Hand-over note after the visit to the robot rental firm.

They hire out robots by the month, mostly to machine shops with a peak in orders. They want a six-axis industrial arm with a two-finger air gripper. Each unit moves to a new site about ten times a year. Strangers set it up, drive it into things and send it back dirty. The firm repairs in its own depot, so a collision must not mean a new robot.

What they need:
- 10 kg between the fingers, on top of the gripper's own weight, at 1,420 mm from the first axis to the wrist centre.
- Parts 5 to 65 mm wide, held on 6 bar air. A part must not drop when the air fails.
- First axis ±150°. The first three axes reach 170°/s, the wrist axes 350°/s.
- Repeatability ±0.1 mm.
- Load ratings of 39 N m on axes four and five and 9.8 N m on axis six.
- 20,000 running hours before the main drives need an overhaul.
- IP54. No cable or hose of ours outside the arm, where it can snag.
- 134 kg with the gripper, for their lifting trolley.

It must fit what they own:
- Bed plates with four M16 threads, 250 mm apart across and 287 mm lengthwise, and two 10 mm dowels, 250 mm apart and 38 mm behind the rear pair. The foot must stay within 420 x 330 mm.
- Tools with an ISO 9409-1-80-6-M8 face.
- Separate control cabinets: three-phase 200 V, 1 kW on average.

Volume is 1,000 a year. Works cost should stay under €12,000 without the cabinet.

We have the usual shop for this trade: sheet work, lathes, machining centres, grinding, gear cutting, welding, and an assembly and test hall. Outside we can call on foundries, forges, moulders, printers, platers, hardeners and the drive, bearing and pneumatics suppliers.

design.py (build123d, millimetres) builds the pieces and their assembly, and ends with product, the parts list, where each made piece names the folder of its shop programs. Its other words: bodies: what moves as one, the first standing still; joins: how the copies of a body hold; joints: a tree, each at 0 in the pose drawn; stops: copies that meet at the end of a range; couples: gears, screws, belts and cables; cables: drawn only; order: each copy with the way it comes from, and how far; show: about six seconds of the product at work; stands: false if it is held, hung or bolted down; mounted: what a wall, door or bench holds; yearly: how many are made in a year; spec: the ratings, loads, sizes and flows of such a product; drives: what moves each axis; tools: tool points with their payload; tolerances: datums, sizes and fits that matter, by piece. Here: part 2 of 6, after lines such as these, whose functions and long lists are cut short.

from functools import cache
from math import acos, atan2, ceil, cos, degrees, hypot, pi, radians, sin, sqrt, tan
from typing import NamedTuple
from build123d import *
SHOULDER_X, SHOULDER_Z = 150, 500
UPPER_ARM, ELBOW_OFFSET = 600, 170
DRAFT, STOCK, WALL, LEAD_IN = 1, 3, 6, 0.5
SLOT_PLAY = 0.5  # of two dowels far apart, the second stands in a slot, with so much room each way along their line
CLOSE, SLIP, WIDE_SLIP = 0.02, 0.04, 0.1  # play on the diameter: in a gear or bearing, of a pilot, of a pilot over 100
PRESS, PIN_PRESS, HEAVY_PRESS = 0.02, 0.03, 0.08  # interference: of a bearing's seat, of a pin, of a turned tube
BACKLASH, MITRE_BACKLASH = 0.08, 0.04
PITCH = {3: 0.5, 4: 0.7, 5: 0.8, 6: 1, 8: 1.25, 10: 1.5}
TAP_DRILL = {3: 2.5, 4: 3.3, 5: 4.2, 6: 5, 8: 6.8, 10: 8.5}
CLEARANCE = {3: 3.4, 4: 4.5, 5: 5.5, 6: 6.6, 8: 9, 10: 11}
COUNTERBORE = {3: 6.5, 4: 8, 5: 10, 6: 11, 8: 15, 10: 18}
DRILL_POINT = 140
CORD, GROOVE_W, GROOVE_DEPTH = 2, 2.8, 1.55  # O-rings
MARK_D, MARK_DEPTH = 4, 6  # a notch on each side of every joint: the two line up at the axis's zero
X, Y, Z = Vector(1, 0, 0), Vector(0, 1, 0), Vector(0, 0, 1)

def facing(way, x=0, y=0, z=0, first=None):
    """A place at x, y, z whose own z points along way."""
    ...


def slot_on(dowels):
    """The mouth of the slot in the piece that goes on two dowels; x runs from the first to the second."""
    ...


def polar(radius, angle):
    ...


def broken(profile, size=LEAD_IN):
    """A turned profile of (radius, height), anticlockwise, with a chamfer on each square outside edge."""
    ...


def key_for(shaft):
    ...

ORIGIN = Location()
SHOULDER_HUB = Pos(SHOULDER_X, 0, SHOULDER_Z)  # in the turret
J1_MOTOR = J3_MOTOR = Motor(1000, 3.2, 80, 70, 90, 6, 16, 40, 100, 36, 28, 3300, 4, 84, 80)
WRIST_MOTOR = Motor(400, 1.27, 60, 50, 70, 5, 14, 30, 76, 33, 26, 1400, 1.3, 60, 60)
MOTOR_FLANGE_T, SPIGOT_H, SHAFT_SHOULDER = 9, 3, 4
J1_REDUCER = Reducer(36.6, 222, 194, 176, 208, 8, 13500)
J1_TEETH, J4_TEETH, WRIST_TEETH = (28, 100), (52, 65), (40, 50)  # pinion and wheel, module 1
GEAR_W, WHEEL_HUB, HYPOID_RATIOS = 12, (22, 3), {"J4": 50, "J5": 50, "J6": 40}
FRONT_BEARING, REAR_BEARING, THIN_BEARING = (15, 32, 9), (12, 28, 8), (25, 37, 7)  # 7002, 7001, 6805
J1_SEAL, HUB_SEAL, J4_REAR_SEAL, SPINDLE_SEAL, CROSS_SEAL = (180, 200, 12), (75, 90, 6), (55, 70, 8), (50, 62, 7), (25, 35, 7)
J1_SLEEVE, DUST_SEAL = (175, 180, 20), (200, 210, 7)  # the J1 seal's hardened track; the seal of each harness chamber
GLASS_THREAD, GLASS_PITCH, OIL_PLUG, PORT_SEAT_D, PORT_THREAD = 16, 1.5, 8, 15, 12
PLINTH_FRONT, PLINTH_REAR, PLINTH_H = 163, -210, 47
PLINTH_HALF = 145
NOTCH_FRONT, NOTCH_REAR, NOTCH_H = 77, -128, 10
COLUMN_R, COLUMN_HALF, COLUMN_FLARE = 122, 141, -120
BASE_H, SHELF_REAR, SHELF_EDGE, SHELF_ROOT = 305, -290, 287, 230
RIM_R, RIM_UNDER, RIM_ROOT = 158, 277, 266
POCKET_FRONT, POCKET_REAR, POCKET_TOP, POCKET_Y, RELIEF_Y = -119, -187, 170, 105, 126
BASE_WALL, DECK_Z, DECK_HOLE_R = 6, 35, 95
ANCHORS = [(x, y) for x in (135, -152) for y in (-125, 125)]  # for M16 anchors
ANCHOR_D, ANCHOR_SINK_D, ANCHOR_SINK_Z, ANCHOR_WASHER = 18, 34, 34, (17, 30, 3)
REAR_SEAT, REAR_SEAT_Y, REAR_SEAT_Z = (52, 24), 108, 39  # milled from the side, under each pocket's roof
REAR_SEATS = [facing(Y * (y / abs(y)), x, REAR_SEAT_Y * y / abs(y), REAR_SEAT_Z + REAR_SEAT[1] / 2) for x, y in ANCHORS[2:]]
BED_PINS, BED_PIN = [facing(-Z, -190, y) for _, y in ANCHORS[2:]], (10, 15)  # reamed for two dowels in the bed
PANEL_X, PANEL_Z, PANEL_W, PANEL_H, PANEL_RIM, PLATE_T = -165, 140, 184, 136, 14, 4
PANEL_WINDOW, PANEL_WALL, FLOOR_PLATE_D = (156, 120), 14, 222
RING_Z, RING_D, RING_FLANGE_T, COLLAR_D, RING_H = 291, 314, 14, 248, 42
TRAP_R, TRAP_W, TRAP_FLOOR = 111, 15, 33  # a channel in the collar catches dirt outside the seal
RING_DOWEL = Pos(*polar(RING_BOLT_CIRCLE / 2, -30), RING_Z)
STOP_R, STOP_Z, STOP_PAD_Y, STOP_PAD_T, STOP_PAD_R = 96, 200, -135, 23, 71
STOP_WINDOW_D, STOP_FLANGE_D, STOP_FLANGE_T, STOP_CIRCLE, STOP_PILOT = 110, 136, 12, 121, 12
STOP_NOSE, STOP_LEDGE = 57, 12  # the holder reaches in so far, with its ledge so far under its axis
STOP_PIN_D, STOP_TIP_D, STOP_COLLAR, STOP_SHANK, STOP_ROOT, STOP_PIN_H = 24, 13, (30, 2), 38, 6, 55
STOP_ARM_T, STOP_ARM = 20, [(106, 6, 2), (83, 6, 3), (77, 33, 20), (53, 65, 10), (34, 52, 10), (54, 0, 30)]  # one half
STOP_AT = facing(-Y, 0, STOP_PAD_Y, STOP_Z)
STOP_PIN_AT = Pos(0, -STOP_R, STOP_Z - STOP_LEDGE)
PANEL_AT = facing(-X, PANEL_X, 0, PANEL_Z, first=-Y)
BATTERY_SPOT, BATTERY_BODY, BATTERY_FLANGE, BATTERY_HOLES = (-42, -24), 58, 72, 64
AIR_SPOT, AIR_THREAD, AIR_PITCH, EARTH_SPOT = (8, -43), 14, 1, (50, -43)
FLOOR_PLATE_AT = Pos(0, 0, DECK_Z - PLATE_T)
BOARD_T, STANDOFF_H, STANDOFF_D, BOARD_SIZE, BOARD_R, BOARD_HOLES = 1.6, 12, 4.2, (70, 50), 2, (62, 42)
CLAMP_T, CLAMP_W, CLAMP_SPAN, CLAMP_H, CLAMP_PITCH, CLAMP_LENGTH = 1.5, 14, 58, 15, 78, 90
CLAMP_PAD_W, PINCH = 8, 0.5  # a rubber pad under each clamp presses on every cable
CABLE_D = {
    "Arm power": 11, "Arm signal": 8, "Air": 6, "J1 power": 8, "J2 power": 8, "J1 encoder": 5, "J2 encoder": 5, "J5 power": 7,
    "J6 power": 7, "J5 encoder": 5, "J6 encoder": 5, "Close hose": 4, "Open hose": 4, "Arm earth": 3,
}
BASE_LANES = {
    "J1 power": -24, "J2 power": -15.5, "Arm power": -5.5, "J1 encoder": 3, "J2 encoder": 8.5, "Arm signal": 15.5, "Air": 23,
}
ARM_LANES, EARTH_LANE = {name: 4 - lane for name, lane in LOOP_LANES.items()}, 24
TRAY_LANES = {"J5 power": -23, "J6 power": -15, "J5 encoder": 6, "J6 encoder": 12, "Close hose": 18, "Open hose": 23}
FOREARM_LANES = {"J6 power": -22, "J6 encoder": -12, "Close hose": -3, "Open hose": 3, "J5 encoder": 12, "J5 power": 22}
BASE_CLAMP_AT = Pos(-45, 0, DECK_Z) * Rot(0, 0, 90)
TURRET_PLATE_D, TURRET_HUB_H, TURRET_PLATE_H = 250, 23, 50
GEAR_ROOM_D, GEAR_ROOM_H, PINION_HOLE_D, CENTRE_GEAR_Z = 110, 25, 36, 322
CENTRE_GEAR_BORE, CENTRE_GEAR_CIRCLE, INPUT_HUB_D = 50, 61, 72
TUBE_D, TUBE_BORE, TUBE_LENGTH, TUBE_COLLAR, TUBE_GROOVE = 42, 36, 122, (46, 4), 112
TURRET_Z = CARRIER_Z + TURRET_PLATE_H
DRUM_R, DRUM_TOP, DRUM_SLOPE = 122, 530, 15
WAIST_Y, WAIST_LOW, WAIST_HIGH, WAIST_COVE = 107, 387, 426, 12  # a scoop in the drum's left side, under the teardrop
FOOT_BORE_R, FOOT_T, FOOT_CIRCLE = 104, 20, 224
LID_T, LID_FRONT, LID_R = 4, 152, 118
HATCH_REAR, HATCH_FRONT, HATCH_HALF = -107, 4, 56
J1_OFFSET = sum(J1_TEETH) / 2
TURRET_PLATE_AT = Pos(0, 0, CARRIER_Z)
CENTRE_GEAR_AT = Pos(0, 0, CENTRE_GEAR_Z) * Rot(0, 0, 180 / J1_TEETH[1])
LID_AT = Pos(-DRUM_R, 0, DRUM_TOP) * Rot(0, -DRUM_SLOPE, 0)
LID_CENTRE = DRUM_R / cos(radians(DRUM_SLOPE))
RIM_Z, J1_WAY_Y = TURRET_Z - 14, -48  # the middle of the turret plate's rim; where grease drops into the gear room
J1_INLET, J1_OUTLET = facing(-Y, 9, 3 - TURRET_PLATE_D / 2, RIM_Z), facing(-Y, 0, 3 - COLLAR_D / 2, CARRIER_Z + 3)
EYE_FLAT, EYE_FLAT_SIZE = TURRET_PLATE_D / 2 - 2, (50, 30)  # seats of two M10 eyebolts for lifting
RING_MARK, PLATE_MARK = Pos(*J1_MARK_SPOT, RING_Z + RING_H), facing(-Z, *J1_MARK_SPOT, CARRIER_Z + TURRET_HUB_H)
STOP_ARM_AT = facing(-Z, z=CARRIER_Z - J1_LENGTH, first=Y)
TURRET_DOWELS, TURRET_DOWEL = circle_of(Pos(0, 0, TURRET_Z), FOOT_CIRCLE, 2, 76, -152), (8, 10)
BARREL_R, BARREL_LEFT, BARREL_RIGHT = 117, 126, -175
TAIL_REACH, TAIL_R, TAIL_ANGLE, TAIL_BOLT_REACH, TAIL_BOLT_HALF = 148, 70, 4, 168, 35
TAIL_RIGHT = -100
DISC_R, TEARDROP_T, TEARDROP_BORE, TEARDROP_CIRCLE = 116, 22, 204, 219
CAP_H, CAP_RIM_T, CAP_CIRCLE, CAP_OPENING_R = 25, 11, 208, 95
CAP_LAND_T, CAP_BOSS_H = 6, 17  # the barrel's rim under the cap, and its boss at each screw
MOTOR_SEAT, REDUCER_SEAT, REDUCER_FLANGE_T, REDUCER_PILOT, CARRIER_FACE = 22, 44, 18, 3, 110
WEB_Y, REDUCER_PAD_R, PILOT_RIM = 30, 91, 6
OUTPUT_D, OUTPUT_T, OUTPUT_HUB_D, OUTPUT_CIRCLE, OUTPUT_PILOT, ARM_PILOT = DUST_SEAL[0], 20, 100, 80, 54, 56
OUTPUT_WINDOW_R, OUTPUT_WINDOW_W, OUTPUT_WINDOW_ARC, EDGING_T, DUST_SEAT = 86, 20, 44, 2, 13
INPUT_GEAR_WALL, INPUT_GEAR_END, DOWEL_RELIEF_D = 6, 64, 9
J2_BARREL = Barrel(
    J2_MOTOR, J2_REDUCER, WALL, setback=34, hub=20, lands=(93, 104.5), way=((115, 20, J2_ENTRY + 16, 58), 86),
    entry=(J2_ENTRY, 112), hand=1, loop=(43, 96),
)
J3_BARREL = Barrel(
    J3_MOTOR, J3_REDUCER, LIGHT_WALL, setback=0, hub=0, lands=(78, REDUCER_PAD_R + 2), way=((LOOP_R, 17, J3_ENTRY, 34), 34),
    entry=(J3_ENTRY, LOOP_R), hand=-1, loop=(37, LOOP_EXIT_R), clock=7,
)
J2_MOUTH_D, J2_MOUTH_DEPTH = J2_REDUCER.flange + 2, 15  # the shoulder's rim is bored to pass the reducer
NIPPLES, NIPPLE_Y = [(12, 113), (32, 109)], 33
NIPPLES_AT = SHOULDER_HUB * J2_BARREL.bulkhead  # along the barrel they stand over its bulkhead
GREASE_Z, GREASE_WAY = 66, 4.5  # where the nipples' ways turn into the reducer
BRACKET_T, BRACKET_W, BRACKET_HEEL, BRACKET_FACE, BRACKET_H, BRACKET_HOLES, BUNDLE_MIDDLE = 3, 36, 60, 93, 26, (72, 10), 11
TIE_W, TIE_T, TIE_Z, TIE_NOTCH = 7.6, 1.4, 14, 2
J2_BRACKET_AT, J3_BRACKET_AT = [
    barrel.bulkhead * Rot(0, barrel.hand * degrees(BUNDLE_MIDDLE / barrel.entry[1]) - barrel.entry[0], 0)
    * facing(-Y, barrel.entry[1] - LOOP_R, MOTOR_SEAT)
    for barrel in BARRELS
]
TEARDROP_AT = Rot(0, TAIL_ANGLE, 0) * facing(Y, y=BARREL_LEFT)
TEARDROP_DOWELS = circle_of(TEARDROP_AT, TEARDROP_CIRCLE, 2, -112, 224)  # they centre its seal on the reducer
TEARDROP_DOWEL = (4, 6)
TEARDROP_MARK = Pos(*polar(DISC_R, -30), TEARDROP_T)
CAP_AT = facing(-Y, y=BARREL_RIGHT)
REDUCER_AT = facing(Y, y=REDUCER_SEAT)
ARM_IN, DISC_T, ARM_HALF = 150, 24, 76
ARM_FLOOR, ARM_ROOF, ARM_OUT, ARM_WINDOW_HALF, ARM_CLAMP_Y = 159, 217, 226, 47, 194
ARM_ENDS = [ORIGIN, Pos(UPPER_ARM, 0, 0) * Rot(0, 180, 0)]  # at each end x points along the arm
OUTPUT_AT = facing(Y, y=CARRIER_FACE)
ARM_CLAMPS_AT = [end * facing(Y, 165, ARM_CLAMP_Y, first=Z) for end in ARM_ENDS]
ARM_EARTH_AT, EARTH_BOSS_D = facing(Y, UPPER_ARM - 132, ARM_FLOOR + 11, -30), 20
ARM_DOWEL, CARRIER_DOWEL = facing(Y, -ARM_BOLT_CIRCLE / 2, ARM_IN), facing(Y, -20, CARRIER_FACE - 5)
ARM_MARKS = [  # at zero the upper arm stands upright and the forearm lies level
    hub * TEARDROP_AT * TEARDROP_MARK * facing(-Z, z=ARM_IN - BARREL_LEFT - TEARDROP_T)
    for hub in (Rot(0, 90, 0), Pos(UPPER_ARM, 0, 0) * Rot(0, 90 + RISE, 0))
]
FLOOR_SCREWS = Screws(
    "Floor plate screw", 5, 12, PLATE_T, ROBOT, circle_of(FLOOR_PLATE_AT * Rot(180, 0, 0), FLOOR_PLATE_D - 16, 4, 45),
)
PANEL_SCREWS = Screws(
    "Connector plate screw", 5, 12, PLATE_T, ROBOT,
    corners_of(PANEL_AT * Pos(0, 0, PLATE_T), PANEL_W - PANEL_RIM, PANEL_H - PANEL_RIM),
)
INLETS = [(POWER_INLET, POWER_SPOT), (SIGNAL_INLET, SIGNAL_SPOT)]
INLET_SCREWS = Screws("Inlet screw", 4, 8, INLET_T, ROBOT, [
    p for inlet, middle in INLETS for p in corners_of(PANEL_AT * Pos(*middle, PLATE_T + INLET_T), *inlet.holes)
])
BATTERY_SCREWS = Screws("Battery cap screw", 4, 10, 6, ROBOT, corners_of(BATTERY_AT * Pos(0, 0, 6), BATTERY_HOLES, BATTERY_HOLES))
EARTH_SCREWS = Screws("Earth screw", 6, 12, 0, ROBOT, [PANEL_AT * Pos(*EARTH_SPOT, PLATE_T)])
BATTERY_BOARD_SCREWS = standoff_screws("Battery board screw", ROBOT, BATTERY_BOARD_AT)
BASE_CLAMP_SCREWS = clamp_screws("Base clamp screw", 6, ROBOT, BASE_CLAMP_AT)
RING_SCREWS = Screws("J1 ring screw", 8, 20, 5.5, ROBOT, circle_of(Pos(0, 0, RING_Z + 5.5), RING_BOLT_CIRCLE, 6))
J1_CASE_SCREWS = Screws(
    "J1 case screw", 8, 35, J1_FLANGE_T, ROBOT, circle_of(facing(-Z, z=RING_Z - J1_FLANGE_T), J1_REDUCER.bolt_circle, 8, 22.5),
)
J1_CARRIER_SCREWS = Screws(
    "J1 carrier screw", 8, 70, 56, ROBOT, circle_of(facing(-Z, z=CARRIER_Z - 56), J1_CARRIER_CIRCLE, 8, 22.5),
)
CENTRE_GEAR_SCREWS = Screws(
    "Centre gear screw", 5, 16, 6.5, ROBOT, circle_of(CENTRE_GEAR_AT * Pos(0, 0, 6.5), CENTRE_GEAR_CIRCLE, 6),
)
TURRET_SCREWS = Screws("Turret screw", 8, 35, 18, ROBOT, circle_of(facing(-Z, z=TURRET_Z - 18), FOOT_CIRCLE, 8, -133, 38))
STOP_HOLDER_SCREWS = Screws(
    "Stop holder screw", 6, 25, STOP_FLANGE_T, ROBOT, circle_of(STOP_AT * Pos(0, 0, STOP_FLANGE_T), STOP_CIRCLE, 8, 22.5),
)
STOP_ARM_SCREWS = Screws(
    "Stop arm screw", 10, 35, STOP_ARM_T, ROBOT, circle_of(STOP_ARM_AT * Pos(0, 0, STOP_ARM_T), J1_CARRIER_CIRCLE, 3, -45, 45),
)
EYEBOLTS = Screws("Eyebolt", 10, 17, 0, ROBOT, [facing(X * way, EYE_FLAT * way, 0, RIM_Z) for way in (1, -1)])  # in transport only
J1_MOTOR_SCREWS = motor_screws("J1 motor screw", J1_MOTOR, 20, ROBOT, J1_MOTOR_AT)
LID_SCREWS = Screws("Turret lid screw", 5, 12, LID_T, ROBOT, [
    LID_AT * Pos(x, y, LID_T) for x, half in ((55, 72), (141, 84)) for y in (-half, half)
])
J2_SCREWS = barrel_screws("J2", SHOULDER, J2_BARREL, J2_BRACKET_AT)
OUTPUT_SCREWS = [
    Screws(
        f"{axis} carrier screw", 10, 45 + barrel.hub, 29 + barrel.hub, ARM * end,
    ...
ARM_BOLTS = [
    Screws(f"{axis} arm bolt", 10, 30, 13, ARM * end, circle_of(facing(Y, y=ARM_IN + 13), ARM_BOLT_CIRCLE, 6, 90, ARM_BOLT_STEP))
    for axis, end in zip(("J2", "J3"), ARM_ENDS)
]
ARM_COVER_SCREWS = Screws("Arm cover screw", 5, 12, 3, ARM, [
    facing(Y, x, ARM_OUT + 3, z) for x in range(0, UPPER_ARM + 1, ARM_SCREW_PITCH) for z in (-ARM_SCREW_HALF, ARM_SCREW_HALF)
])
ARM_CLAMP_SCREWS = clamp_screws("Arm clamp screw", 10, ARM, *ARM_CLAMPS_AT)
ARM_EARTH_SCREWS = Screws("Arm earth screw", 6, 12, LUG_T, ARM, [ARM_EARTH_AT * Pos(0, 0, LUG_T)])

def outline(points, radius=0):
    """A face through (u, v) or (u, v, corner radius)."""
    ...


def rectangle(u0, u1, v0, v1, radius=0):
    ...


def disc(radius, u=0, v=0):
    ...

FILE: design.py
def hull(r0, r1, reach):
    """Two circles, the second at u = reach, and the tangents between them."""
    angle = degrees(acos((r0 - r1) / reach))
    (u0, v0), (u1, v1), way = polar(r0, angle), polar(r1, angle), reach / abs(reach)
    with BuildSketch() as sketch:
        with BuildLine():
            ThreePointArc((u0, v0), (-way * r0, 0), (u0, -v0))
            Line((u0, -v0), (reach + u1, -v1))
            ThreePointArc((reach + u1, -v1), (reach + way * r1, 0), (reach + u1, v1))
            Line((reach + u1, v1), (u0, v0))
        make_face()
    return sketch.face()


def arc_slot(radius, width, middle, arc):
    with BuildSketch() as sketch:
        SlotArc(Edge.make_circle(radius, start_angle=-arc / 2, end_angle=arc / 2), width)
    return Rot(0, 0, middle) * sketch.face()


def side(y):
    """The plane at y in which (u, v) are x and z."""
    return Plane.XZ.offset(-y)


def across(x):
    """The plane at x in which (u, v) are y and z."""
    return Plane.YZ.offset(x)


def drawn(face, way, draft=DRAFT, edge=0):
    """A face drawn along way with draft, its far edge rounded."""
    along, solid = Axis((0, 0, 0), way), Solid.extrude(face, way)
    solid = solid.draft(solid.faces().sort_by(along)[1:-1], Plane(face.center(), z_dir=way), draft)
    return solid.fillet(edge, solid.faces().sort_by(along)[-1].edges()) if edge else solid


def parted(face, left, right, parting=0, edge=0):
    """A side outline drawn both ways from the mould's parting, to y = left and y = right."""
    one, other = [drawn(side(parting) * face, Y * (end - parting), edge=edge) for end in (left, right)]
    return one.fuse(other)


def prism(face, z0, z1):
    return Solid.extrude(Pos(0, 0, z0) * face, Z * (z1 - z0))


def turned(profile):
    return Solid.revolve(Plane.XZ * outline(profile), 360, Axis.Z)


def rod(radius, z0, z1, bore=0):
    return turned([(bore, z0), (radius, z0), (radius, z1), (bore, z1)])


def slope(length):
    return length * tan(radians(DRAFT))


def gear_outline(teeth, module=1):
    """Involute teeth of 20 degrees, the first on the u axis."""
    pitch = module * teeth / 2
    base, root, tip = pitch * cos(radians(20)), pitch - 1.25 * module, pitch + module
    involute = lambda r: tan(acos(min(base / r, 1))) - acos(min(base / r, 1))
    half = lambda r: degrees((pi * module - BACKLASH) / 4 / pitch + involute(pitch) - involute(r))
    edges = []
    for k in range(teeth):
        at, on = k * 360 / teeth, (k + 1) * 360 / teeth
        rising = [polar(r, at - half(r)) for r in (root, pitch, tip)]
        falling = [polar(r, at + half(r)) for r in (tip, pitch, root)]
        edges += [
            Edge.make_three_point_arc(*rising), Edge.make_line(rising[2], falling[0]), Edge.make_three_point_arc(*falling),
            Edge.make_line(falling[2], polar(root, on - half(root))),
        ]
    return Face(Wire(edges))


def strip(start, heading, moves, thickness):
    """The section of a bent strip, whose left face runs from start.

    A move is a length, or a bend: (degrees to the left, inside radius).
    """
    here, edges = Vector(*start), []
    over = lambda: here + Vector(*polar(thickness, heading - 90))
    edges.append(Edge.make_line(here, over()))
    for move in moves:
        a, b = here, over()
        if isinstance(move, tuple):
            angle, radius = move
            centre = here + Vector(*polar(radius if angle > 0 else -radius - thickness, heading + 90))
            turn = lambda p, part: centre + (p - centre).rotate(Axis.Z, angle * part)
            edges += [Edge.make_three_point_arc(p, turn(p, 0.5), turn(p, 1)) for p in (a, b)]
            here, heading = turn(a, 1), heading + angle
        else:
            here += Vector(*polar(move, heading))
            edges += [Edge.make_line(a, here), Edge.make_line(b, over())]
    return Face(Wire([*edges, Edge.make_line(here, over())]))


# ---------------------------------------------------------------- features, cut in the piece that is being built
def cut_at(places, tool, frame=ORIGIN):
    """frame: where the piece lies among the places."""
    with Locations(*[frame.inverse() * p for p in places]):
        add(tool, mode=Mode.SUBTRACT)


def point_of(diameter):
    return diameter / 2 / tan(radians(DRILL_POINT / 2))


def thread_depth(screws):
    return ceil(screws.length - screws.grip + 1.5 * PITCH[screws.d])


def under_thread(d):
    """How much deeper than its thread a blind hole is drilled."""
    return ceil(4 * PITCH[d]) / 2


def clearance_holes(screws, frame=ORIGIN, sink=0):
    """sink: the height of a counterbore over the head's seat."""
    r, wide = CLEARANCE[screws.d] / 2, COUNTERBORE[screws.d] / 2
    top = [(r, 0), (wide, 0), (wide, sink), (0, sink)] if sink else [(r, 0), (0, 0)]
    cut_at(screws.places, turned([(0, -screws.grip), (r, -screws.grip), *top]), frame)


def tapped_holes(screws, frame=ORIGIN, through=0):
    """Blind, or through a wall of that thickness."""
    r, core, top = screws.d / 2, TAP_DRILL[screws.d] / 2, -screws.grip
    end = top - thread_depth(screws)
    floor = end - under_thread(screws.d)
    blind = [(0, floor - point_of(2 * core)), (core, floor), (core, end), (r, end), (r, top), (0, top)]
    cut_at(screws.places, rod(r, top - through, top) if through else turned(blind), frame)


def dowel_holes(places, diameter, depth, frame=ORIGIN):
    r = diameter / 2
    cut_at(places, turned([(0, -depth - 1 - point_of(diameter)), (r, -depth - 1), (r, 0), (0, 0)]), frame)


def dowel_slot(diameter):
    return arm_slot(diameter / 2, -SLOT_PLAY, SLOT_PLAY)


def hole_and_slot(dowels, diameter, depth, frame=ORIGIN):
    """The first dowel places the piece, and the second only clocks it."""
    dowel_holes(turned_over(dowels[:1]), diameter, depth, frame)
    cut_at([slot_on(dowels)], prism(dowel_slot(diameter), -depth - 1, 0), frame)


def seat(at, diameter, depth, over=0):
    """A bore with a lead-in, sunk from at; over: how far it is cleared above."""
    r = diameter / 2
    mouth = [(r + LEAD_IN, over), (0, over)] if over else [(0, 0)]
    cut_at([at], turned([(0, -depth), (r, -depth), (r, -LEAD_IN), (r + LEAD_IN, 0), *mouth]))


def skim(at, face, height=12):
    """A machined face: all that stands on it is cut away."""
    cut_at([at], prism(face, 0, height))


def ring_groove(diameter, z, width=GROOVE_W, depth=GROOVE_DEPTH):
    """An O-ring's groove in an outside diameter."""
    add(rod(diameter / 2 + 1, z - width / 2, z + width / 2, diameter / 2 - depth), mode=Mode.SUBTRACT)


def face_groove(diameter, z, way):
    """An O-ring's groove in the face at z that looks along way, 1 or -1."""
    add(rod((diameter + GROOVE_W) / 2, *sorted((z, z - way * GROOVE_DEPTH)), (diameter - GROOVE_W) / 2), mode=Mode.SUBTRACT)


def grease_port(at, depth):
    """A spot face, a thread for a plug or nipple, and the way drilled under it."""
    r, core, wide = OIL_PLUG / 2, TAP_DRILL[OIL_PLUG] / 2, PORT_SEAT_D / 2
    cut_at([at], turned([
        (0, -depth - point_of(2 * core)), (core, -depth), (core, -PORT_THREAD), (r, -PORT_THREAD), (r, 0), (wide, 0), (wide, 10),
        (0, 10),
    ]))


def cross_way(at, length):
    """A drilling that ends at the place, in a grease port's way."""
    cut_at([at], turned([(0, -point_of(GREASE_WAY)), (GREASE_WAY / 2, 0), (GREASE_WAY / 2, length), (0, length)]))


def zero_marks(places, frame=ORIGIN):
    cut_at(places, rod(MARK_D / 2, -MARK_DEPTH, 0), frame)


def keyway(bore, z0, z1):
    width, _, depth = key_for(bore)
    add(prism(rectangle(0, bore / 2 + depth, -width / 2, width / 2), z0, z1), mode=Mode.SUBTRACT)


def key(shaft, z0, z1):
    width, proud, _ = key_for(shaft)
    add(prism(rectangle(shaft / 2 - 3, shaft / 2 + proud, -(width - CLOSE) / 2, (width - CLOSE) / 2), z0, z1))


def turned_over(places):
    return [p * Rot(180, 0, 0) for p in places]


# ---------------------------------------------------------------- base
def column_plan(radius, half, flare, rear):
    """Round in front, widening to the rear."""
    angle = degrees(atan2(half, flare) - acos(radius / hypot(flare, half)))
    u, v = polar(radius, angle)
    with BuildSketch() as plan:
        with BuildLine():
            ThreePointArc((u, -v), (radius, 0), (u, v))
            Polyline((u, v), (flare, half), (rear, half), (rear, -half), (flare, -half), (u, -v))
        make_face()
    return plan.face()


@cache
def base_skin():
    under, top = -STOCK - slope(PLINTH_HALF), BASE_H + STOCK + slope(PLINTH_HALF)
    plinth = outline([
        (PLINTH_REAR, under), (NOTCH_REAR - 12, under), (NOTCH_REAR + 3, NOTCH_H), (NOTCH_FRONT - 9, NOTCH_H),
        (NOTCH_FRONT + 6, under), (PLINTH_FRONT, under), (PLINTH_FRONT, PLINTH_H, 6), (PLINTH_REAR, PLINTH_H),
    ])
    column = outline([
        (PLINTH_REAR, DECK_Z), (RIM_R, DECK_Z), (RIM_R, top), (SHELF_REAR, top), (SHELF_REAR, SHELF_EDGE, 6),
        (PLINTH_REAR, SHELF_ROOT),
    ])
    with BuildPart() as skin:
        add(parted(column, COLUMN_HALF, -COLUMN_HALF, edge=5))
        add(prism(column_plan(COLUMN_R, COLUMN_HALF + 1, COLUMN_FLARE - 6, SHELF_REAR - 1), 0, top + 1), mode=Mode.INTERSECT)
        for way in (1, -1):
            add(drawn(
                side(way * (RIM_R + 2)) * rectangle(POCKET_REAR - 2, POCKET_FRONT + 2, 20, POCKET_TOP + 2, 6),
                Y * way * (POCKET_Y - RIM_R - 2), 2, 3,
            ), mode=Mode.SUBTRACT)
            add(drawn(
                side(way * (RIM_R + 2)) * rectangle(POCKET_FRONT - 20, 40, 20, POCKET_TOP + 4), Y * way * (RELIEF_Y - RIM_R - 2), 8,
            ), mode=Mode.SUBTRACT)
        add(parted(plinth, PLINTH_HALF, -PLINTH_HALF, edge=3))
        revolve(Plane.XZ * outline([
            (0, RIM_ROOT - 3), (COLUMN_R - 6, RIM_ROOT - 2), (RIM_R, RIM_UNDER, 4), (RIM_R, RING_Z + STOCK), (0, RING_Z + STOCK),
        ]), Axis.Z)
        for head in RING_SCREWS.places[1:3]:  # bosses under the ring's screws
            x = head.position.X
            add(parted(rectangle(x - 13, x + 13, RIM_UNDER - 22, RIM_UNDER + 6, 8), 136, -136, edge=4))
        add(drawn(side(-STOP_R + 6) * disc(STOP_PAD_R + 1, 0, STOP_Z), Y * (STOP_PAD_Y - STOCK + STOP_R - 6), edge=2))
    return skin.part


@cache
def base_room():
    inner, panel_in = COLUMN_R - BASE_WALL, PANEL_X + PANEL_WALL
    shelf = [
        (panel_in, 222), (PLINTH_REAR + 12, 222), (PLINTH_REAR + 6, 238), (SHELF_REAR + 11, 289),
        (SHELF_REAR + 11, BASE_H - BASE_WALL), (-RIM_R - 9, BASE_H - BASE_WALL), (-RIM_R - 9, RIM_UNDER), (panel_in, RIM_UNDER),
    ]
    with BuildPart() as room:
        add(prism(column_plan(inner, RELIEF_Y - BASE_WALL, -30, POCKET_FRONT + 10), PLINTH_H - 2, RIM_UNDER))
        add(prism(column_plan(inner, COLUMN_HALF - BASE_WALL, COLUMN_FLARE, panel_in), POCKET_TOP + 10, RIM_UNDER))
        add(prism(rectangle(panel_in, 0, BASE_WALL - POCKET_Y, POCKET_Y - BASE_WALL), PLINTH_H - 2, RIM_UNDER))
        extrude(side(0) * outline(shelf), COLUMN_HALF - BASE_WALL, both=True)
        # the corners over the pockets, and those of the shelf beside the ring, are cored to the wall's thickness
        for way in (1, -1):
            ys = sorted((way * (PANEL_W / 2 + 4 + BASE_WALL), way * (COLUMN_HALF - BASE_WALL)))
            add(prism(rectangle(PLINTH_REAR + 12, COLUMN_FLARE, *ys), POCKET_TOP + 10, SHELF_ROOT))
        corners = rectangle(PLINTH_REAR, COLUMN_FLARE, BASE_WALL - COLUMN_HALF, COLUMN_HALF - BASE_WALL)
        add(prism(corners.cut(disc(RIM_R + 9)).face(), RIM_UNDER - 1, BASE_H - BASE_WALL))
        # the reducer's opening and the ring's recess
        revolve(Plane.XZ * outline([
            (0, 20), (DECK_HOLE_R, 20), (DECK_HOLE_R, 60), (J1_REDUCER.flange / 2 - STOCK, 60),
            (J1_REDUCER.flange / 2 - STOCK, RING_Z + STOCK), (RIM_R, RING_Z + STOCK), (RIM_R, BASE_H + 25), (0, BASE_H + 30),
        ]), Axis.Z)
        cut_at(RING_SCREWS.places[2::2], turned([(0, -38), (10, -38, 4), (10, -RING_FLANGE_T), (0, -RING_FLANGE_T)]))
        # the J1 stop's pad and window
        cut_at([STOP_AT], rod(STOP_PAD_R, -STOP_PAD_T, 0))
        add(STOP_AT * turned([
            (0, -STOP_NOSE), (STOP_WINDOW_D / 2 - STOCK, -STOP_NOSE), (STOP_WINDOW_D / 2 - STOCK, STOCK),
            (STOP_WINDOW_D / 2 - STOCK - 1, 28), (0, 28),
        ]))
        # the plinth is hollow between its four feet
        add(parted(rectangle(NOTCH_REAR, NOTCH_FRONT + 34, -30, DECK_Z - 2), PLINTH_HALF - BASE_WALL, BASE_WALL - PLINTH_HALF))
        add(parted(rectangle(PLINTH_REAR + 10, PLINTH_FRONT - 10, -30, DECK_Z - 2), POCKET_Y - 3, 3 - POCKET_Y))
        add(parted(
            rectangle(PLINTH_REAR + 10, PANEL_X + 4, 0, PANEL_Z - PANEL_H / 2 - 14), POCKET_Y - BASE_WALL, BASE_WALL - POCKET_Y,
        ))
        # the connectors' recess and window
        add(parted(rectangle(
            PLINTH_REAR - 25, PANEL_X - 3, PANEL_Z - PANEL_H / 2 - 6, PANEL_Z + PANEL_H / 2 + 6,
        ), PANEL_W / 2 + 4, -PANEL_W / 2 - 4))
        add(PANEL_AT * prism(rectangle(-PANEL_W / 2 - 2, PANEL_W / 2 + 2, -PANEL_H / 2 - 2, PANEL_H / 2 + 2, 9), 0, 10))
        wide, high = PANEL_WINDOW
        add(PANEL_AT * prism(rectangle(-wide / 2, wide / 2, -high / 2, high / 2, 4), -20, 10))
    return room.part


def ring_land():
    return disc(RIM_R + 1)


def floor_land():
    return disc(FLOOR_PLATE_D / 2 + 1)


def rear_seat():
    return rectangle(-REAR_SEAT[0] / 2, REAR_SEAT[0] / 2, -REAR_SEAT[1] / 2, REAR_SEAT[1] / 2, 8.5)


def stop_land():
    return disc(STOP_FLANGE_D / 2 + 0.5)


def make_base():
    with BuildPart() as base:
        add(base_skin())
        add(base_room(), mode=Mode.SUBTRACT)
        skim(facing(-Z), rectangle(-250, 200, -170, 170))
        skim(Pos(0, 0, BASE_H), rectangle(-320, 200, -170, 170))
        skim(Pos(0, 0, RING_Z), ring_land(), 20)
        seat(Pos(0, 0, RING_Z), J1_REDUCER.flange, RING_Z - RIM_UNDER + 1)
        skim(facing(-Z, z=DECK_Z), floor_land(), 8)
        cut_at([Pos(x, y, 0) for x, y in ANCHORS], rod(ANCHOR_D / 2, -1, PLINTH_H))
        cut_at([Pos(x, y, ANCHOR_SINK_Z) for x, y in ANCHORS[:2]], rod(ANCHOR_SINK_D / 2, 0, 15))
        for at in REAR_SEATS:
            skim(at, rear_seat(), PLINTH_HALF - REAR_SEAT_Y + 1)
        dowel_holes(BED_PINS, *BED_PIN)
        dowel_holes([RING_DOWEL], 8, 8)
        skim(STOP_AT, stop_land(), STOCK + 1)
        seat(STOP_AT, STOP_WINDOW_D, STOP_NOSE)
        tapped_holes(STOP_HOLDER_SCREWS)
        tapped_holes(RING_SCREWS._replace(places=RING_SCREWS.places[1:3] + RING_SCREWS.places[4:]))
        tapped_holes(RING_SCREWS._replace(places=RING_SCREWS.places[::3]), through=22)
        tapped_holes(FLOOR_SCREWS, through=11)
        tapped_holes(PANEL_SCREWS)
    return base.part


@cache
def j1_ring_skin():
    r, collar, bore, trap = RING_D / 2, COLLAR_D / 2, J1_REDUCER.body / 2 - STOCK, TRAP_W / 2
    with BuildPart() as skin:
        revolve(Plane.XZ * outline([
            (bore, -STOCK), (r, -STOCK), (r - 0.4, RING_FLANGE_T, 2), (collar + 0.3, RING_FLANGE_T, 3), (collar - 0.3, RING_H, 1.5),
            (TRAP_R + trap + 0.3, RING_H), (TRAP_R + trap, TRAP_FLOOR), (TRAP_R - trap, TRAP_FLOOR), (TRAP_R - trap - 0.3, RING_H),
            (bore + 1.5, RING_H),
        ]), Axis.Z)
    return skin.part


def make_j1_ring():
    at = Pos(0, 0, RING_Z)
    with BuildPart() as ring:
        add(j1_ring_skin())
        skim(facing(-Z), disc(RING_D))
        seat(facing(-Z), J1_REDUCER.body, RING_H)
        seat(Pos(0, 0, RING_H), J1_SEAL[1], J1_SEAL[2])
        clearance_holes(RING_SCREWS, at, sink=10)
        tapped_holes(J1_CASE_SCREWS, at)
        dowel_holes(turned_over([RING_DOWEL]), 8, 8, at)
        grease_port(at.inverse() * J1_OUTLET, (COLLAR_D - J1_REDUCER.body) / 2)
        zero_marks([RING_MARK], at)
    return ring.part


STOP_HOLDER = broken([
    (0, -STOP_NOSE), ((STOP_WINDOW_D - WIDE_SLIP) / 2, -STOP_NOSE), ((STOP_WINDOW_D - WIDE_SLIP) / 2, 0), (STOP_FLANGE_D / 2, 0),
    (STOP_FLANGE_D / 2, STOP_FLANGE_T), (0, STOP_FLANGE_T),
], 1)
STOP_SOCKET = STOP_AT.inverse() * STOP_PIN_AT


def over_ledge():
    """What is cut off the holder's nose, where the pin bends and the arm passes."""
    return rectangle(-STOP_WINDOW_D / 2 - 12, STOP_WINDOW_D / 2 + 12, -STOP_LEDGE, STOP_WINDOW_D / 2 + 12, 11)


def make_stop_holder():
    with BuildPart() as holder:
        revolve(Plane.XZ * outline(STOP_HOLDER), Axis.Z)
        add(prism(over_ledge(), -STOP_NOSE, -STOP_PILOT), mode=Mode.SUBTRACT)
        seat(STOP_SOCKET, STOP_PIN_D, STOP_WINDOW_D / 2)
        clearance_holes(STOP_HOLDER_SCREWS, STOP_AT)
    return holder.part


STOP_PIN = broken([
    (0, -STOP_SHANK), ((STOP_PIN_D + HEAVY_PRESS) / 2, -STOP_SHANK), ((STOP_PIN_D + HEAVY_PRESS) / 2, 0), (STOP_COLLAR[0] / 2, 0),
    (STOP_COLLAR[0] / 2, STOP_COLLAR[1]), (STOP_PIN_D / 2, STOP_ROOT), (STOP_TIP_D / 2, STOP_PIN_H), (0, STOP_PIN_H),
])


def make_stop_pin():
    with BuildPart() as pin:
        revolve(Plane.XZ * outline(STOP_PIN), Axis.Z)
    return pin.part

def make_stop_arm():
    with BuildPart() as arm:
        extrude(outline(STOP_ARM + [(u, -v, r) for u, v, r in STOP_ARM[-2::-1]]), STOP_ARM_T, dir=Z)
        clearance_holes(STOP_ARM_SCREWS, STOP_ARM_AT)
    return arm.part


def make_floor_plate():
    with BuildPart() as plate:
        with BuildSketch():
            Circle(FLOOR_PLATE_D / 2)
        extrude(amount=PLATE_T)
        clearance_holes(FLOOR_SCREWS, FLOOR_PLATE_AT)
        tapped_holes(BASE_CLAMP_SCREWS, FLOOR_PLATE_AT, through=PLATE_T)
        cut_at(BATTERY_BOARD_SCREWS.places, rod(STANDOFF_D / 2, -20, 0), FLOOR_PLATE_AT)
    return plate.part


def make_connector_plate():
    with BuildPart() as plate:
        with BuildSketch():
            RectangleRounded(PANEL_W, PANEL_H, 8)
            for inlet, middle in INLETS:
                with Locations(middle):
                    RectangleRounded(inlet.body[0] + 1, inlet.body[1] + 1, 2, mode=Mode.SUBTRACT)
            with Locations(BATTERY_SPOT):
                RectangleRounded(BATTERY_BODY + 1, BATTERY_BODY + 1, 12, mode=Mode.SUBTRACT)
        extrude(amount=PLATE_T)
        cut_at([Pos(*AIR_SPOT, 0)], rod(AIR_THREAD / 2, 0, PLATE_T))
        clearance_holes(PANEL_SCREWS, PANEL_AT)
        for screws in (INLET_SCREWS, BATTERY_SCREWS, EARTH_SCREWS):
            tapped_holes(screws, PANEL_AT, through=PLATE_T)
    return plate.part


CLAMP_FOOT = (CLAMP_LENGTH - CLAMP_SPAN) / 2 - 2 * CLAMP_T
CLAMP_BENDS = [
    CLAMP_FOOT, (90, CLAMP_T), CLAMP_H - 3 * CLAMP_T, (-90, CLAMP_T), CLAMP_SPAN - 2 * CLAMP_T, (-90, CLAMP_T),
    CLAMP_H - 3 * CLAMP_T, (90, CLAMP_T), CLAMP_FOOT,
]
CLAMP_STRIP = (-CLAMP_LENGTH / 2, CLAMP_T), 0, CLAMP_BENDS, CLAMP_T


def make_harness_clamp():
    with BuildPart() as clamp:
        extrude(Plane.XZ * strip(*CLAMP_STRIP), CLAMP_W / 2, both=True)
        clearance_holes(BASE_CLAMP_SCREWS, BASE_CLAMP_AT)
    return clamp.part


def clamp_pad_points(lanes):
    """Flat under the clamp's bridge, and stepped to each cable."""
    half = CLAMP_SPAN / 2 - 0.5
    cables = sorted((lane, CABLE_D[name]) for name, lane in lanes.items())
    steps = [(-half, cables[0][1] - PINCH)]
    for (left, d0), (right, d1) in zip(cables, cables[1:]):
        if d0 != d1:
            edge = left + d0 / 2 if d0 > d1 else right - d1 / 2
            steps += [(edge, d0 - PINCH), (edge, d1 - PINCH)]
    return [*steps, (half, cables[-1][1] - PINCH), (half, CLAMP_H, CLAMP_T), (-half, CLAMP_H, CLAMP_T)]


def clamp_pad(lanes):
    with BuildPart() as pad:
        extrude(outline(clamp_pad_points(lanes)), CLAMP_PAD_W, dir=Z)
    return pad.part


def make_base_clamp_pad():
    return clamp_pad(BASE_LANES)


def make_arm_clamp_pad():
    return clamp_pad(ARM_LANES)


def make_tray_clamp_pad():
    return clamp_pad(TRAY_LANES)


def make_forearm_clamp_pad():
    return clamp_pad(FOREARM_LANES)


def make_board():
    with BuildPart() as board:
        with BuildSketch():
            RectangleRounded(*BOARD_SIZE, BOARD_R)
            with GridLocations(*BOARD_HOLES, 2, 2):
                Circle(1.6, mode=Mode.SUBTRACT)
        extrude(amount=BOARD_T)
    return board.part


def make_battery_board():
    return make_board()


def make_elbow_board():
    return make_board()


# ---------------------------------------------------------------- J1 and turret
TURRET_HUB_R = (J1_SLEEVE[0] + HEAVY_PRESS) / 2
TURRET_PLATE = broken([
    (GEAR_ROOM_D / 2, 0), (TURRET_HUB_R, 0), (TURRET_HUB_R, TURRET_HUB_H), (TURRET_PLATE_D / 2, TURRET_HUB_H),
    (TURRET_PLATE_D / 2, TURRET_PLATE_H), (TUBE_D / 2, TURRET_PLATE_H), (TUBE_D / 2, GEAR_ROOM_H), (GEAR_ROOM_D / 2, GEAR_ROOM_H),
], 1)


def eye_flat():
    return rectangle(-EYE_FLAT_SIZE[0] / 2, EYE_FLAT_SIZE[0] / 2, -EYE_FLAT_SIZE[1] / 2, EYE_FLAT_SIZE[1] / 2)


def make_turret_plate():
    with BuildPart() as plate:
        revolve(Plane.XZ * outline(TURRET_PLATE), Axis.Z)
        seat(Pos(-J1_OFFSET, 0, TURRET_PLATE_H), J1_MOTOR.spigot, SPIGOT_H + 1)
        cut_at([Pos(-J1_OFFSET, 0, 0)], rod(PINION_HOLE_D / 2, 0, TURRET_PLATE_H))
        inlet = TURRET_PLATE_AT.inverse() * J1_INLET
        x, y, z = inlet.position
        grease_port(inlet, J1_WAY_Y + 3 - y)
        cross_way(facing(-Z, x, J1_WAY_Y, z), z - GEAR_ROOM_H)
        cut_at(EYEBOLTS.places, prism(eye_flat(), 0, 3), TURRET_PLATE_AT)
        zero_marks([PLATE_MARK], TURRET_PLATE_AT)
        clearance_holes(TURRET_SCREWS, TURRET_PLATE_AT, sink=10)
        for screws in (J1_CARRIER_SCREWS, J1_MOTOR_SCREWS, EYEBOLTS):
            tapped_holes(screws, TURRET_PLATE_AT)
        dowel_holes(TURRET_DOWELS, *TURRET_DOWEL, TURRET_PLATE_AT)
    return plate.part


CABLE_TUBE = broken([
    (TUBE_BORE / 2, -TUBE_LENGTH), ((TUBE_D - 0.1) / 2, -TUBE_LENGTH), ((TUBE_D - 0.1) / 2, -GEAR_ROOM_H - 1),
    ((TUBE_D + HEAVY_PRESS) / 2, -GEAR_ROOM_H), ((TUBE_D + HEAVY_PRESS) / 2, 0), (TUBE_COLLAR[0] / 2, 0),
    (TUBE_COLLAR[0] / 2, TUBE_COLLAR[1]), (TUBE_BORE / 2, TUBE_COLLAR[1]),
])


def make_cable_tube():
    with BuildPart() as tube:
        revolve(Plane.XZ * outline(CABLE_TUBE), Axis.Z)
        ring_groove(TUBE_D, -TUBE_GROOVE)
    return tube.part


def gear_blank(teeth, bore, width, hub=0, hub_length=0):
    """The turned profile of a gear whose hub, if any, lies under its teeth."""
    r, tip = bore / 2, teeth / 2 + 1
    round_hub = [(hub / 2 - LEAD_IN, 0), (hub / 2, LEAD_IN), (hub / 2, hub_length)] if hub else []
    top = hub_length + width
    return [(r + LEAD_IN, 0), *round_hub, (tip, hub_length), (tip, top), (r + LEAD_IN, top), (r, top - LEAD_IN), (r, LEAD_IN)]


def spur_gear(teeth, bore, width, hub=0, hub_length=0, keyed=True):
    with BuildPart() as gear:
        extrude(gear_outline(teeth), hub_length + width, dir=Z)
        revolve(Plane.XZ * outline([
            (u + (u > teeth / 2), v) for u, v in gear_blank(teeth, bore, width, hub, hub_length)
        ]), Axis.Z, mode=Mode.INTERSECT)
        if keyed:
            keyway(bore, 0, hub_length + width)
    return gear.part


def pinion_sizes(teeth, motor):
    """Teeth, bore, width, hub and its length: the pinion stands a little beyond the shaft's end."""
    return teeth, motor.shaft + CLOSE, GEAR_W + 0.5, 25, motor.shaft_length - SHAFT_SHOULDER - GEAR_W


J1_PINION = pinion_sizes(J1_TEETH[0], J1_MOTOR)
J4_PINION = pinion_sizes(J4_TEETH[0], WRIST_MOTOR)
WRIST_PINION = pinion_sizes(WRIST_TEETH[0], WRIST_MOTOR)
CENTRE_GEAR = J1_TEETH[1], CENTRE_GEAR_BORE, GEAR_W
J4_WHEEL = J4_TEETH[1], FRONT_BEARING[0], GEAR_W, *WHEEL_HUB
WRIST_WHEEL = WRIST_TEETH[1], FRONT_BEARING[0], GEAR_W, *WHEEL_HUB


def make_j1_pinion():
    return spur_gear(*J1_PINION)


def make_centre_gear():
    with BuildPart() as gear:
        add(spur_gear(*CENTRE_GEAR, keyed=False))
        cut_at(CENTRE_GEAR_SCREWS.places, rod(4.5, 0, GEAR_W), CENTRE_GEAR_AT)
        clearance_holes(CENTRE_GEAR_SCREWS, CENTRE_GEAR_AT)
    return gear.part


def teardrop(inset=0):
    """The side outline of a barrel and its tail, about the hub."""
    return Rot(0, 0, -TAIL_ANGLE) * hull(DISC_R - inset, TAIL_R - inset, -TAIL_REACH)


def tail_skin():
    return drawn(side(0) * teardrop(1), Y * (BARREL_LEFT + STOCK)).fuse(drawn(side(0) * teardrop(1), Y * TAIL_RIGHT, edge=10))


def tail_room(wall):
    inside = side(0) * teardrop(wall + 1)
    return drawn(inside, Y * (BARREL_LEFT - WALL - 1)).fuse(drawn(inside, Y * (TAIL_RIGHT + wall), edge=5))


def barrel_skin():
    left, right = BARREL_LEFT + STOCK, BARREL_RIGHT - STOCK
    return facing(Y) * turned([
        (0, right), (BARREL_R - slope(-right), right), (BARREL_R, 0), (BARREL_R - slope(left), left), (0, left),
    ])


def barrel_room(barrel, screws):
    """The motor's room, the bulkhead's bore and the harness chamber round the reducer."""
    inside, bore, opening = BARREL_R - barrel.wall, barrel.motor.spigot / 2 - STOCK, TEARDROP_BORE / 2 - 1
    motor_seat, reducer_seat, (land, pad) = MOTOR_SEAT - barrel.setback, REDUCER_SEAT - barrel.setback, barrel.lands
    parting = [(inside, 0)] if motor_seat > 0 else []
    # round a small reducer the bulkhead thins to a web; a large one's seat runs out nearly to the wall
    web = [(REDUCER_PAD_R, reducer_seat + 2), (REDUCER_PAD_R + 1, WEB_Y, 2), (inside - 0.5, WEB_Y, 4)]
    wide = [(pad - 1, reducer_seat + 2), (pad, reducer_seat - 1), (inside - 0.2, reducer_seat - 1, 4)]
    rim = web if barrel.reducer.flange / 2 < REDUCER_PAD_R else wide
    (slot, length), grip = barrel.way, screws.cap.grip
    with BuildPart() as room:
        add(facing(Y) * turned([
            (0, BARREL_RIGHT - 28), (CAP_OPENING_R - 2, BARREL_RIGHT - 28), (CAP_OPENING_R, BARREL_RIGHT + CAP_LAND_T),
            (inside - slope(-BARREL_RIGHT), BARREL_RIGHT + CAP_LAND_T, 4), *parting, (inside - 0.4, motor_seat + 0.5, 4),
            (land - 1, motor_seat + 0.5), (land - 5, motor_seat - 2), (bore, motor_seat - 2), (bore, reducer_seat + 2), *rim,
            (inside - slope(BARREL_LEFT), BARREL_LEFT - 14, 4), (opening, BARREL_LEFT - 14), (opening - 1.5, BARREL_LEFT + 28),
            (0, BARREL_LEFT + 28),
        ]))
        extrude(side(motor_seat - 6) * arc_slot(*slot), length, dir=Y)
        cut_at(screws.cap.places, turned([(0, -grip - CAP_BOSS_H), (8, -grip - CAP_BOSS_H, 3), (8, -grip), (0, -grip)]))
    return room.part


def chamber_wall(barrel):
    """What keeps a link's room apart from the harness chamber."""
    pad, wall, motor_seat = barrel.lands[0] + 5, BARREL_R - 0.5, MOTOR_SEAT - barrel.setback
    return facing(Y) * turned([
        (0, motor_seat - 5), (pad, motor_seat - 5), (pad, motor_seat + 0.5), (wall, motor_seat + 0.5), (wall, BARREL_LEFT),
        (0, BARREL_LEFT),
    ])


def tail_bosses(screws):
    return [p * turned([(0, -screws.grip - 28), (12, -screws.grip - 28, 4), (13, 0), (0, 0)]) for p in screws.places]


def machine_barrel(hub, barrel, screws):
    bulkhead, (motor_land, reducer_land) = hub * barrel.bulkhead, barrel.lands
    skim(hub * TEARDROP_AT, hull(DISC_R + 4, TAIL_R + 4, -TAIL_REACH))
    skim(hub * CAP_AT, disc(BARREL_R + 3))
    skim(bulkhead * REDUCER_AT, disc(reducer_land), 4)
    seat(bulkhead * REDUCER_AT, barrel.reducer.carrier + PILOT_RIM, REDUCER_PILOT + 1)
    skim(bulkhead * facing(-Y, y=MOTOR_SEAT), disc(motor_land), 4)
    seat(bulkhead * facing(-Y, y=MOTOR_SEAT), barrel.motor.spigot, REDUCER_SEAT - MOTOR_SEAT)
    tapped_holes(screws.case, hub.inverse(), through=REDUCER_SEAT - MOTOR_SEAT + 1)
    for each in (screws.motor, screws.tail, screws.ring, screws.cap, screws.bracket):
        tapped_holes(each, hub.inverse())
    dowel_holes(TEARDROP_DOWELS, *TEARDROP_DOWEL, hub.inverse())


def grease_rib(ports):
    """Carries the grease ways from the barrel's wall to its bulkhead."""
    return Solid.extrude(side(MOTOR_SEAT) * rectangle(ports[0][0] - 11, ports[1][0] + 11, 80, BARREL_R), Y * 21)


def grease_ways(hub, ports, turn):
    """Inlet and outlet of a barrel's reducer. turn: how far from the axis they bend into it."""
    for x, z in ports:
        grease_port(hub * Pos(x, NIPPLE_Y, z), z - turn + 4)
        cross_way(hub * facing(Y, x, NIPPLE_Y, turn), 10)


def under_slope(lift):
    """All that lies under the turret's sloping top, lifted square to it, and over its foot."""
    (x0, _, z0), (x1, _, z1) = [(LID_AT * Pos(u, 0, lift)).position for u in (-30, 300)]
    foot = TURRET_Z - STOCK - slope(DRUM_R)
    return parted(outline([(x0, foot), (x1, foot), (x1, z1), (x0, z0)]), BARREL_LEFT + 10, -BARREL_LEFT - 10)


def waist(wall=0):
    outside = DRUM_R + 2
    return drawn(
        side(outside) * rectangle(-outside, outside, WAIST_LOW - wall, WAIST_HIGH + wall), Y * (WAIST_Y - wall - outside), 8,
        WAIST_COVE + wall,
    )


@cache
def turret_skin():
    with BuildPart() as skin:
        revolve(Plane.XZ * outline([
            (0, TURRET_Z - 10), (DRUM_R + 1, TURRET_Z - 10), (DRUM_R - 1, SHOULDER_Z + BARREL_R), (0, SHOULDER_Z + BARREL_R),
        ]), Axis.Z)
        add(waist(), mode=Mode.SUBTRACT)
        add(SHOULDER_HUB * tail_skin())
        add(under_slope(STOCK + slope(DRUM_R)), mode=Mode.INTERSECT)
        add(SHOULDER_HUB * barrel_skin())
    return skin.part


@cache
def turret_room():
    with BuildPart() as room:
        revolve(Plane.XZ * outline([
            (0, TURRET_Z + FOOT_T), (DRUM_R - WALL + 0.8, TURRET_Z + FOOT_T, 3), (DRUM_R - WALL - 1, SHOULDER_Z + BARREL_R),
            (0, SHOULDER_Z + BARREL_R),
        ]), Axis.Z)
        add(waist(WALL), mode=Mode.SUBTRACT)
        add(SHOULDER_HUB * tail_room(WALL + 1))
        add(under_slope(-8), mode=Mode.INTERSECT)
        add([SHOULDER_HUB * s for s in (chamber_wall(J2_BARREL), *tail_bosses(J2_SCREWS.tail))], mode=Mode.SUBTRACT)
        add(SHOULDER_HUB * barrel_room(J2_BARREL, J2_SCREWS))
        # the foot's opening, notched for the J1 motor, and the hatch over that motor
        revolve(Plane.XZ * outline([
            (0, TURRET_Z - 32), (FOOT_BORE_R, TURRET_Z - 28), (FOOT_BORE_R, TURRET_Z + FOOT_T + 1), (0, TURRET_Z + FOOT_T + 1),
        ]), Axis.Z)
        add(parted(
            rectangle(HATCH_REAR, -J1_OFFSET, TURRET_Z - 26, TURRET_Z + FOOT_T + 2), J1_MOTOR.flange / 2 + 2,
            -J1_MOTOR.flange / 2 - 2,
        ))
        add(
            parted(
                rectangle(HATCH_REAR, HATCH_FRONT, DRUM_TOP - 30, DRUM_TOP + 65), HATCH_HALF, -HATCH_HALF,
            ).intersect(rod(DRUM_R - 11, SHOULDER_Z - 5, DRUM_TOP + 70))
        )
    return room.part


def make_turret():
    with BuildPart() as turret:
        add(turret_skin())
        add(turret_room(), mode=Mode.SUBTRACT)
        skim(facing(-Z, z=TURRET_Z), disc(DRUM_R + 10))
        skim(LID_AT, rectangle(-20, LID_FRONT + 1, -140, 140))
        machine_barrel(SHOULDER_HUB, J2_BARREL, J2_SCREWS)
        seat(SHOULDER_HUB * TEARDROP_AT, J2_MOUTH_D, J2_MOUTH_DEPTH)
        under_waist = [p for p in TURRET_SCREWS.places if p.position.Y > WAIST_Y]
        tapped_holes(TURRET_SCREWS._replace(places=under_waist))
        tapped_holes(TURRET_SCREWS._replace(places=[p for p in TURRET_SCREWS.places if p not in under_waist]), through=FOOT_T + 2)
        hole_and_slot(TURRET_DOWELS, *TURRET_DOWEL)
        tapped_holes(LID_SCREWS, through=11)
        grease_ways(NIPPLES_AT, NIPPLES, GREASE_Z)
    return turret.part


def make_turret_lid():
    with BuildPart() as lid:
        with BuildSketch():
            with Locations((LID_CENTRE - 3, 0)):
                Circle(LID_R)
            add(rectangle(0, LID_FRONT, -LID_R - 1, LID_R + 1), mode=Mode.INTERSECT)
            fillet([v for v in vertices() if abs(v.X - LID_FRONT) < 0.01], 10)
        extrude(amount=LID_T)
        clearance_holes(LID_SCREWS, LID_AT)
    return lid.part


# ---------------------------------------------------------------- pieces that shoulder and elbow share
@cache
def teardrop_cover_skin():
    with BuildPart() as skin:
        add(drawn(Pos(0, 0, -STOCK) * hull(DISC_R + 0.4, TAIL_R + 0.4, -TAIL_REACH), Z * (TEARDROP_T + STOCK), edge=3))
        add(turned([
            (0, -STOCK), (TEARDROP_BORE / 2 - 3, -STOCK), (TEARDROP_BORE / 2 - 2, TEARDROP_T), (0, TEARDROP_T),
        ]), mode=Mode.SUBTRACT)
        add(drawn(
            Pos(0, 0, -STOCK) * outline([
                (-118, -50), (-118, 50), (-150, 50), (-150, 16), (-200, 16), (-200, -16), (-150, -16), (-150, -50),
            ], 7),
            Z * (TEARDROP_T + STOCK - WALL), 3, 3,
        ), mode=Mode.SUBTRACT)
    return skin.part


def make_teardrop_cover():
    with BuildPart() as cover:
        add(teardrop_cover_skin())
        skim(facing(-Z), disc(300))
        seat(facing(-Z), DUST_SEAL[1], DUST_SEAT)
        seat(facing(-Z, z=DUST_SEAT), TEARDROP_BORE, TEARDROP_T - DUST_SEAT)
        hole_and_slot(TEARDROP_DOWELS, *TEARDROP_DOWEL, TEARDROP_AT)
        zero_marks([TEARDROP_MARK])
        clearance_holes(J2_SCREWS.tail, TEARDROP_AT, sink=13)
        clearance_holes(J2_SCREWS.ring, TEARDROP_AT, sink=6)
    return cover.part


@cache
def barrel_cap_skin():
    r = BARREL_R - slope(-BARREL_RIGHT)
    with BuildPart() as skin:
        revolve(Plane.XZ * outline([
            (CAP_OPENING_R - 3, -STOCK), (r, -STOCK), (r - 0.4, CAP_RIM_T, 3), (CAP_OPENING_R + 1, CAP_RIM_T, 3),
            (CAP_OPENING_R - 10, CAP_H, 8), (0, CAP_H), (0, CAP_H - 5), (CAP_OPENING_R - 13, CAP_H - 5, 5),
            (CAP_OPENING_R - 3.6, CAP_RIM_T - 3, 4),
        ]), Axis.Z)
    return skin.part


def make_barrel_cap():
    with BuildPart() as cap:
        add(barrel_cap_skin())
        skim(facing(-Z), disc(BARREL_R))
        clearance_holes(J2_SCREWS.cap, CAP_AT, sink=6)
    return cap.part


OUTPUT_H = ARM_IN - CARRIER_FACE


def output_profile(barrel):
    face = -barrel.hub
    return broken([
        (0, face - 4), ((OUTPUT_PILOT - SLIP) / 2, face - 4), ((OUTPUT_PILOT - SLIP) / 2, face), (OUTPUT_HUB_D / 2, face),
        (OUTPUT_HUB_D / 2, OUTPUT_H - OUTPUT_T), (OUTPUT_D / 2, OUTPUT_H - OUTPUT_T), (OUTPUT_D / 2, OUTPUT_H),
        ((ARM_PILOT - SLIP) / 2, OUTPUT_H), ((ARM_PILOT - SLIP) / 2, OUTPUT_H + 5), (0, OUTPUT_H + 5),
    ])


def output_window(more=0):
    return arc_slot(OUTPUT_WINDOW_R, OUTPUT_WINDOW_W + 2 * more, 0, OUTPUT_WINDOW_ARC)


def output_plate(barrel, screws):
    with BuildPart() as plate:
        revolve(Plane.XZ * outline(output_profile(barrel)), Axis.Z)
        add(prism(output_window(), 0, OUTPUT_H), mode=Mode.SUBTRACT)
        clearance_holes(screws, OUTPUT_AT, sink=12)
        tapped_holes(ARM_BOLTS[0], OUTPUT_AT, through=OUTPUT_T)
        dowel_holes([ARM_DOWEL], 8, 8, OUTPUT_AT)
        cut_at([CARRIER_DOWEL], rod(3, -barrel.hub, OUTPUT_H + 10), OUTPUT_AT)
        if barrel.hub:  # in a long hub the dowel's hole is relieved from above
            cut_at([CARRIER_DOWEL], rod(DOWEL_RELIEF_D / 2, OUTPUT_H + 10 - barrel.hub, OUTPUT_H + 10), OUTPUT_AT)
    return plate.part


def make_j2_output_plate():
    return output_plate(J2_BARREL, OUTPUT_SCREWS[0])


def make_output_plate():
    return output_plate(J3_BARREL, OUTPUT_SCREWS[1])


BRACKET_BENDS = [BRACKET_FACE - BRACKET_HEEL - 2 * BRACKET_T, (90, BRACKET_T), BRACKET_H - 2 * BRACKET_T]
BRACKET_STRIP = (BRACKET_HEEL, BRACKET_T), 0, BRACKET_BENDS, BRACKET_T


def make_loop_bracket():
    with BuildPart() as bracket:
        extrude(Plane.XZ * strip(*BRACKET_STRIP), BRACKET_W / 2, both=True)
        with Locations(*[(BRACKET_FACE, way * BRACKET_W / 2, TIE_Z + TIE_W / 2) for way in (-1, 1)]):
            Box(3 * BRACKET_T, 2 * TIE_NOTCH, TIE_W + 0.4, mode=Mode.SUBTRACT)
        clearance_holes(J2_SCREWS.bracket, J2_BRACKET_AT)
    return bracket.part


# ---------------------------------------------------------------- upper arm
ARM_PARTING = ARM_IN + 2


def arm_slot(half, x0=0, x1=UPPER_ARM):
    return Pos(x0, 0, 0) * hull(half, half, x1 - x0)


@cache
def upper_arm_skin():
    with BuildPart() as skin:
        add([
            end * facing(Y) * turned([
                (0, ARM_PARTING), (DISC_R, ARM_PARTING), (DISC_R - slope(DISC_T), ARM_IN + DISC_T, 7), (0, ARM_IN + DISC_T),
            ])
            for end in ARM_ENDS
        ])
        add(drawn(side(ARM_PARTING) * arm_slot(ARM_HALF), Y * (ARM_OUT + STOCK - ARM_PARTING), edge=9))
        fillet([e for e in skin.edges(Select.NEW) if e.bounding_box().max.Y > ARM_PARTING + 1], 4)
        add([end * drawn(side(ARM_PARTING) * disc(DISC_R - 1), Y * (ARM_IN - STOCK - ARM_PARTING), 3) for end in ARM_ENDS])
    return skin.part


@cache
def upper_arm_room():
    with BuildPart() as room:
        extrude(side(ARM_FLOOR) * arm_slot(ARM_HALF - 7), ARM_ROOF - ARM_FLOOR, dir=Y)
        fillet(room.edges().filter_by(lambda e: e.bounding_box().size.Y < 0.01), 4)
        for at in ARM_CLAMPS_AT:
            cut_at([at], prism(rectangle(-CLAMP_LENGTH / 2 - 1, CLAMP_LENGTH / 2 + 1, -7, 7, 4), ARM_IN - ARM_CLAMP_Y, 2))
        cut_at([ARM_EARTH_AT], turned([(0, -15), (EARTH_BOSS_D / 2 - 1, -15), (EARTH_BOSS_D / 2 - 2, 2), (0, 2)]))
        for end in ARM_ENDS:
            add(end * drawn(side(ARM_ROOF - 2) * rectangle(60, 215, -ARM_WINDOW_HALF - 2, ARM_WINDOW_HALF + 2, 22), Y * 34, 2))
            # the harness's window is the output plate's, so the plate's rim closes the joint all round it
            add(end * drawn(side(ARM_FLOOR + 2) * output_window(), Y * -34, 2))
            add(end * drawn(side(ARM_FLOOR + 2) * disc(ARM_PILOT / 2 - 2), Y * -34, 2))
    return room.part


def make_upper_arm():
    with BuildPart() as arm:
        add(upper_arm_skin())
        add(upper_arm_room(), mode=Mode.SUBTRACT)
        skim(facing(Y, y=ARM_OUT), arm_slot(DISC_R))
        skim(facing(-Y, y=ARM_IN), arm_slot(DISC_R + 2))
        for end, bolts in zip(ARM_ENDS, ARM_BOLTS):
            seat(end * facing(-Y, y=ARM_IN), ARM_PILOT, ARM_FLOOR - ARM_IN + 1)
            clearance_holes(bolts, end.inverse(), sink=14)
        for at in ARM_CLAMPS_AT:
            skim(at, rectangle(-CLAMP_LENGTH / 2 - 3, CLAMP_LENGTH / 2 + 3, -12, 12), 4)
        tapped_holes(ARM_COVER_SCREWS, through=ARM_OUT - ARM_ROOF + 1)
        tapped_holes(ARM_CLAMP_SCREWS)
        skim(ARM_EARTH_AT, disc(EARTH_BOSS_D / 2), 4)
        tapped_holes(ARM_EARTH_SCREWS)
        dowel_holes(turned_over([end * ARM_DOWEL for end in ARM_ENDS]), 8, 8)
        zero_marks(ARM_MARKS)
    return arm.part
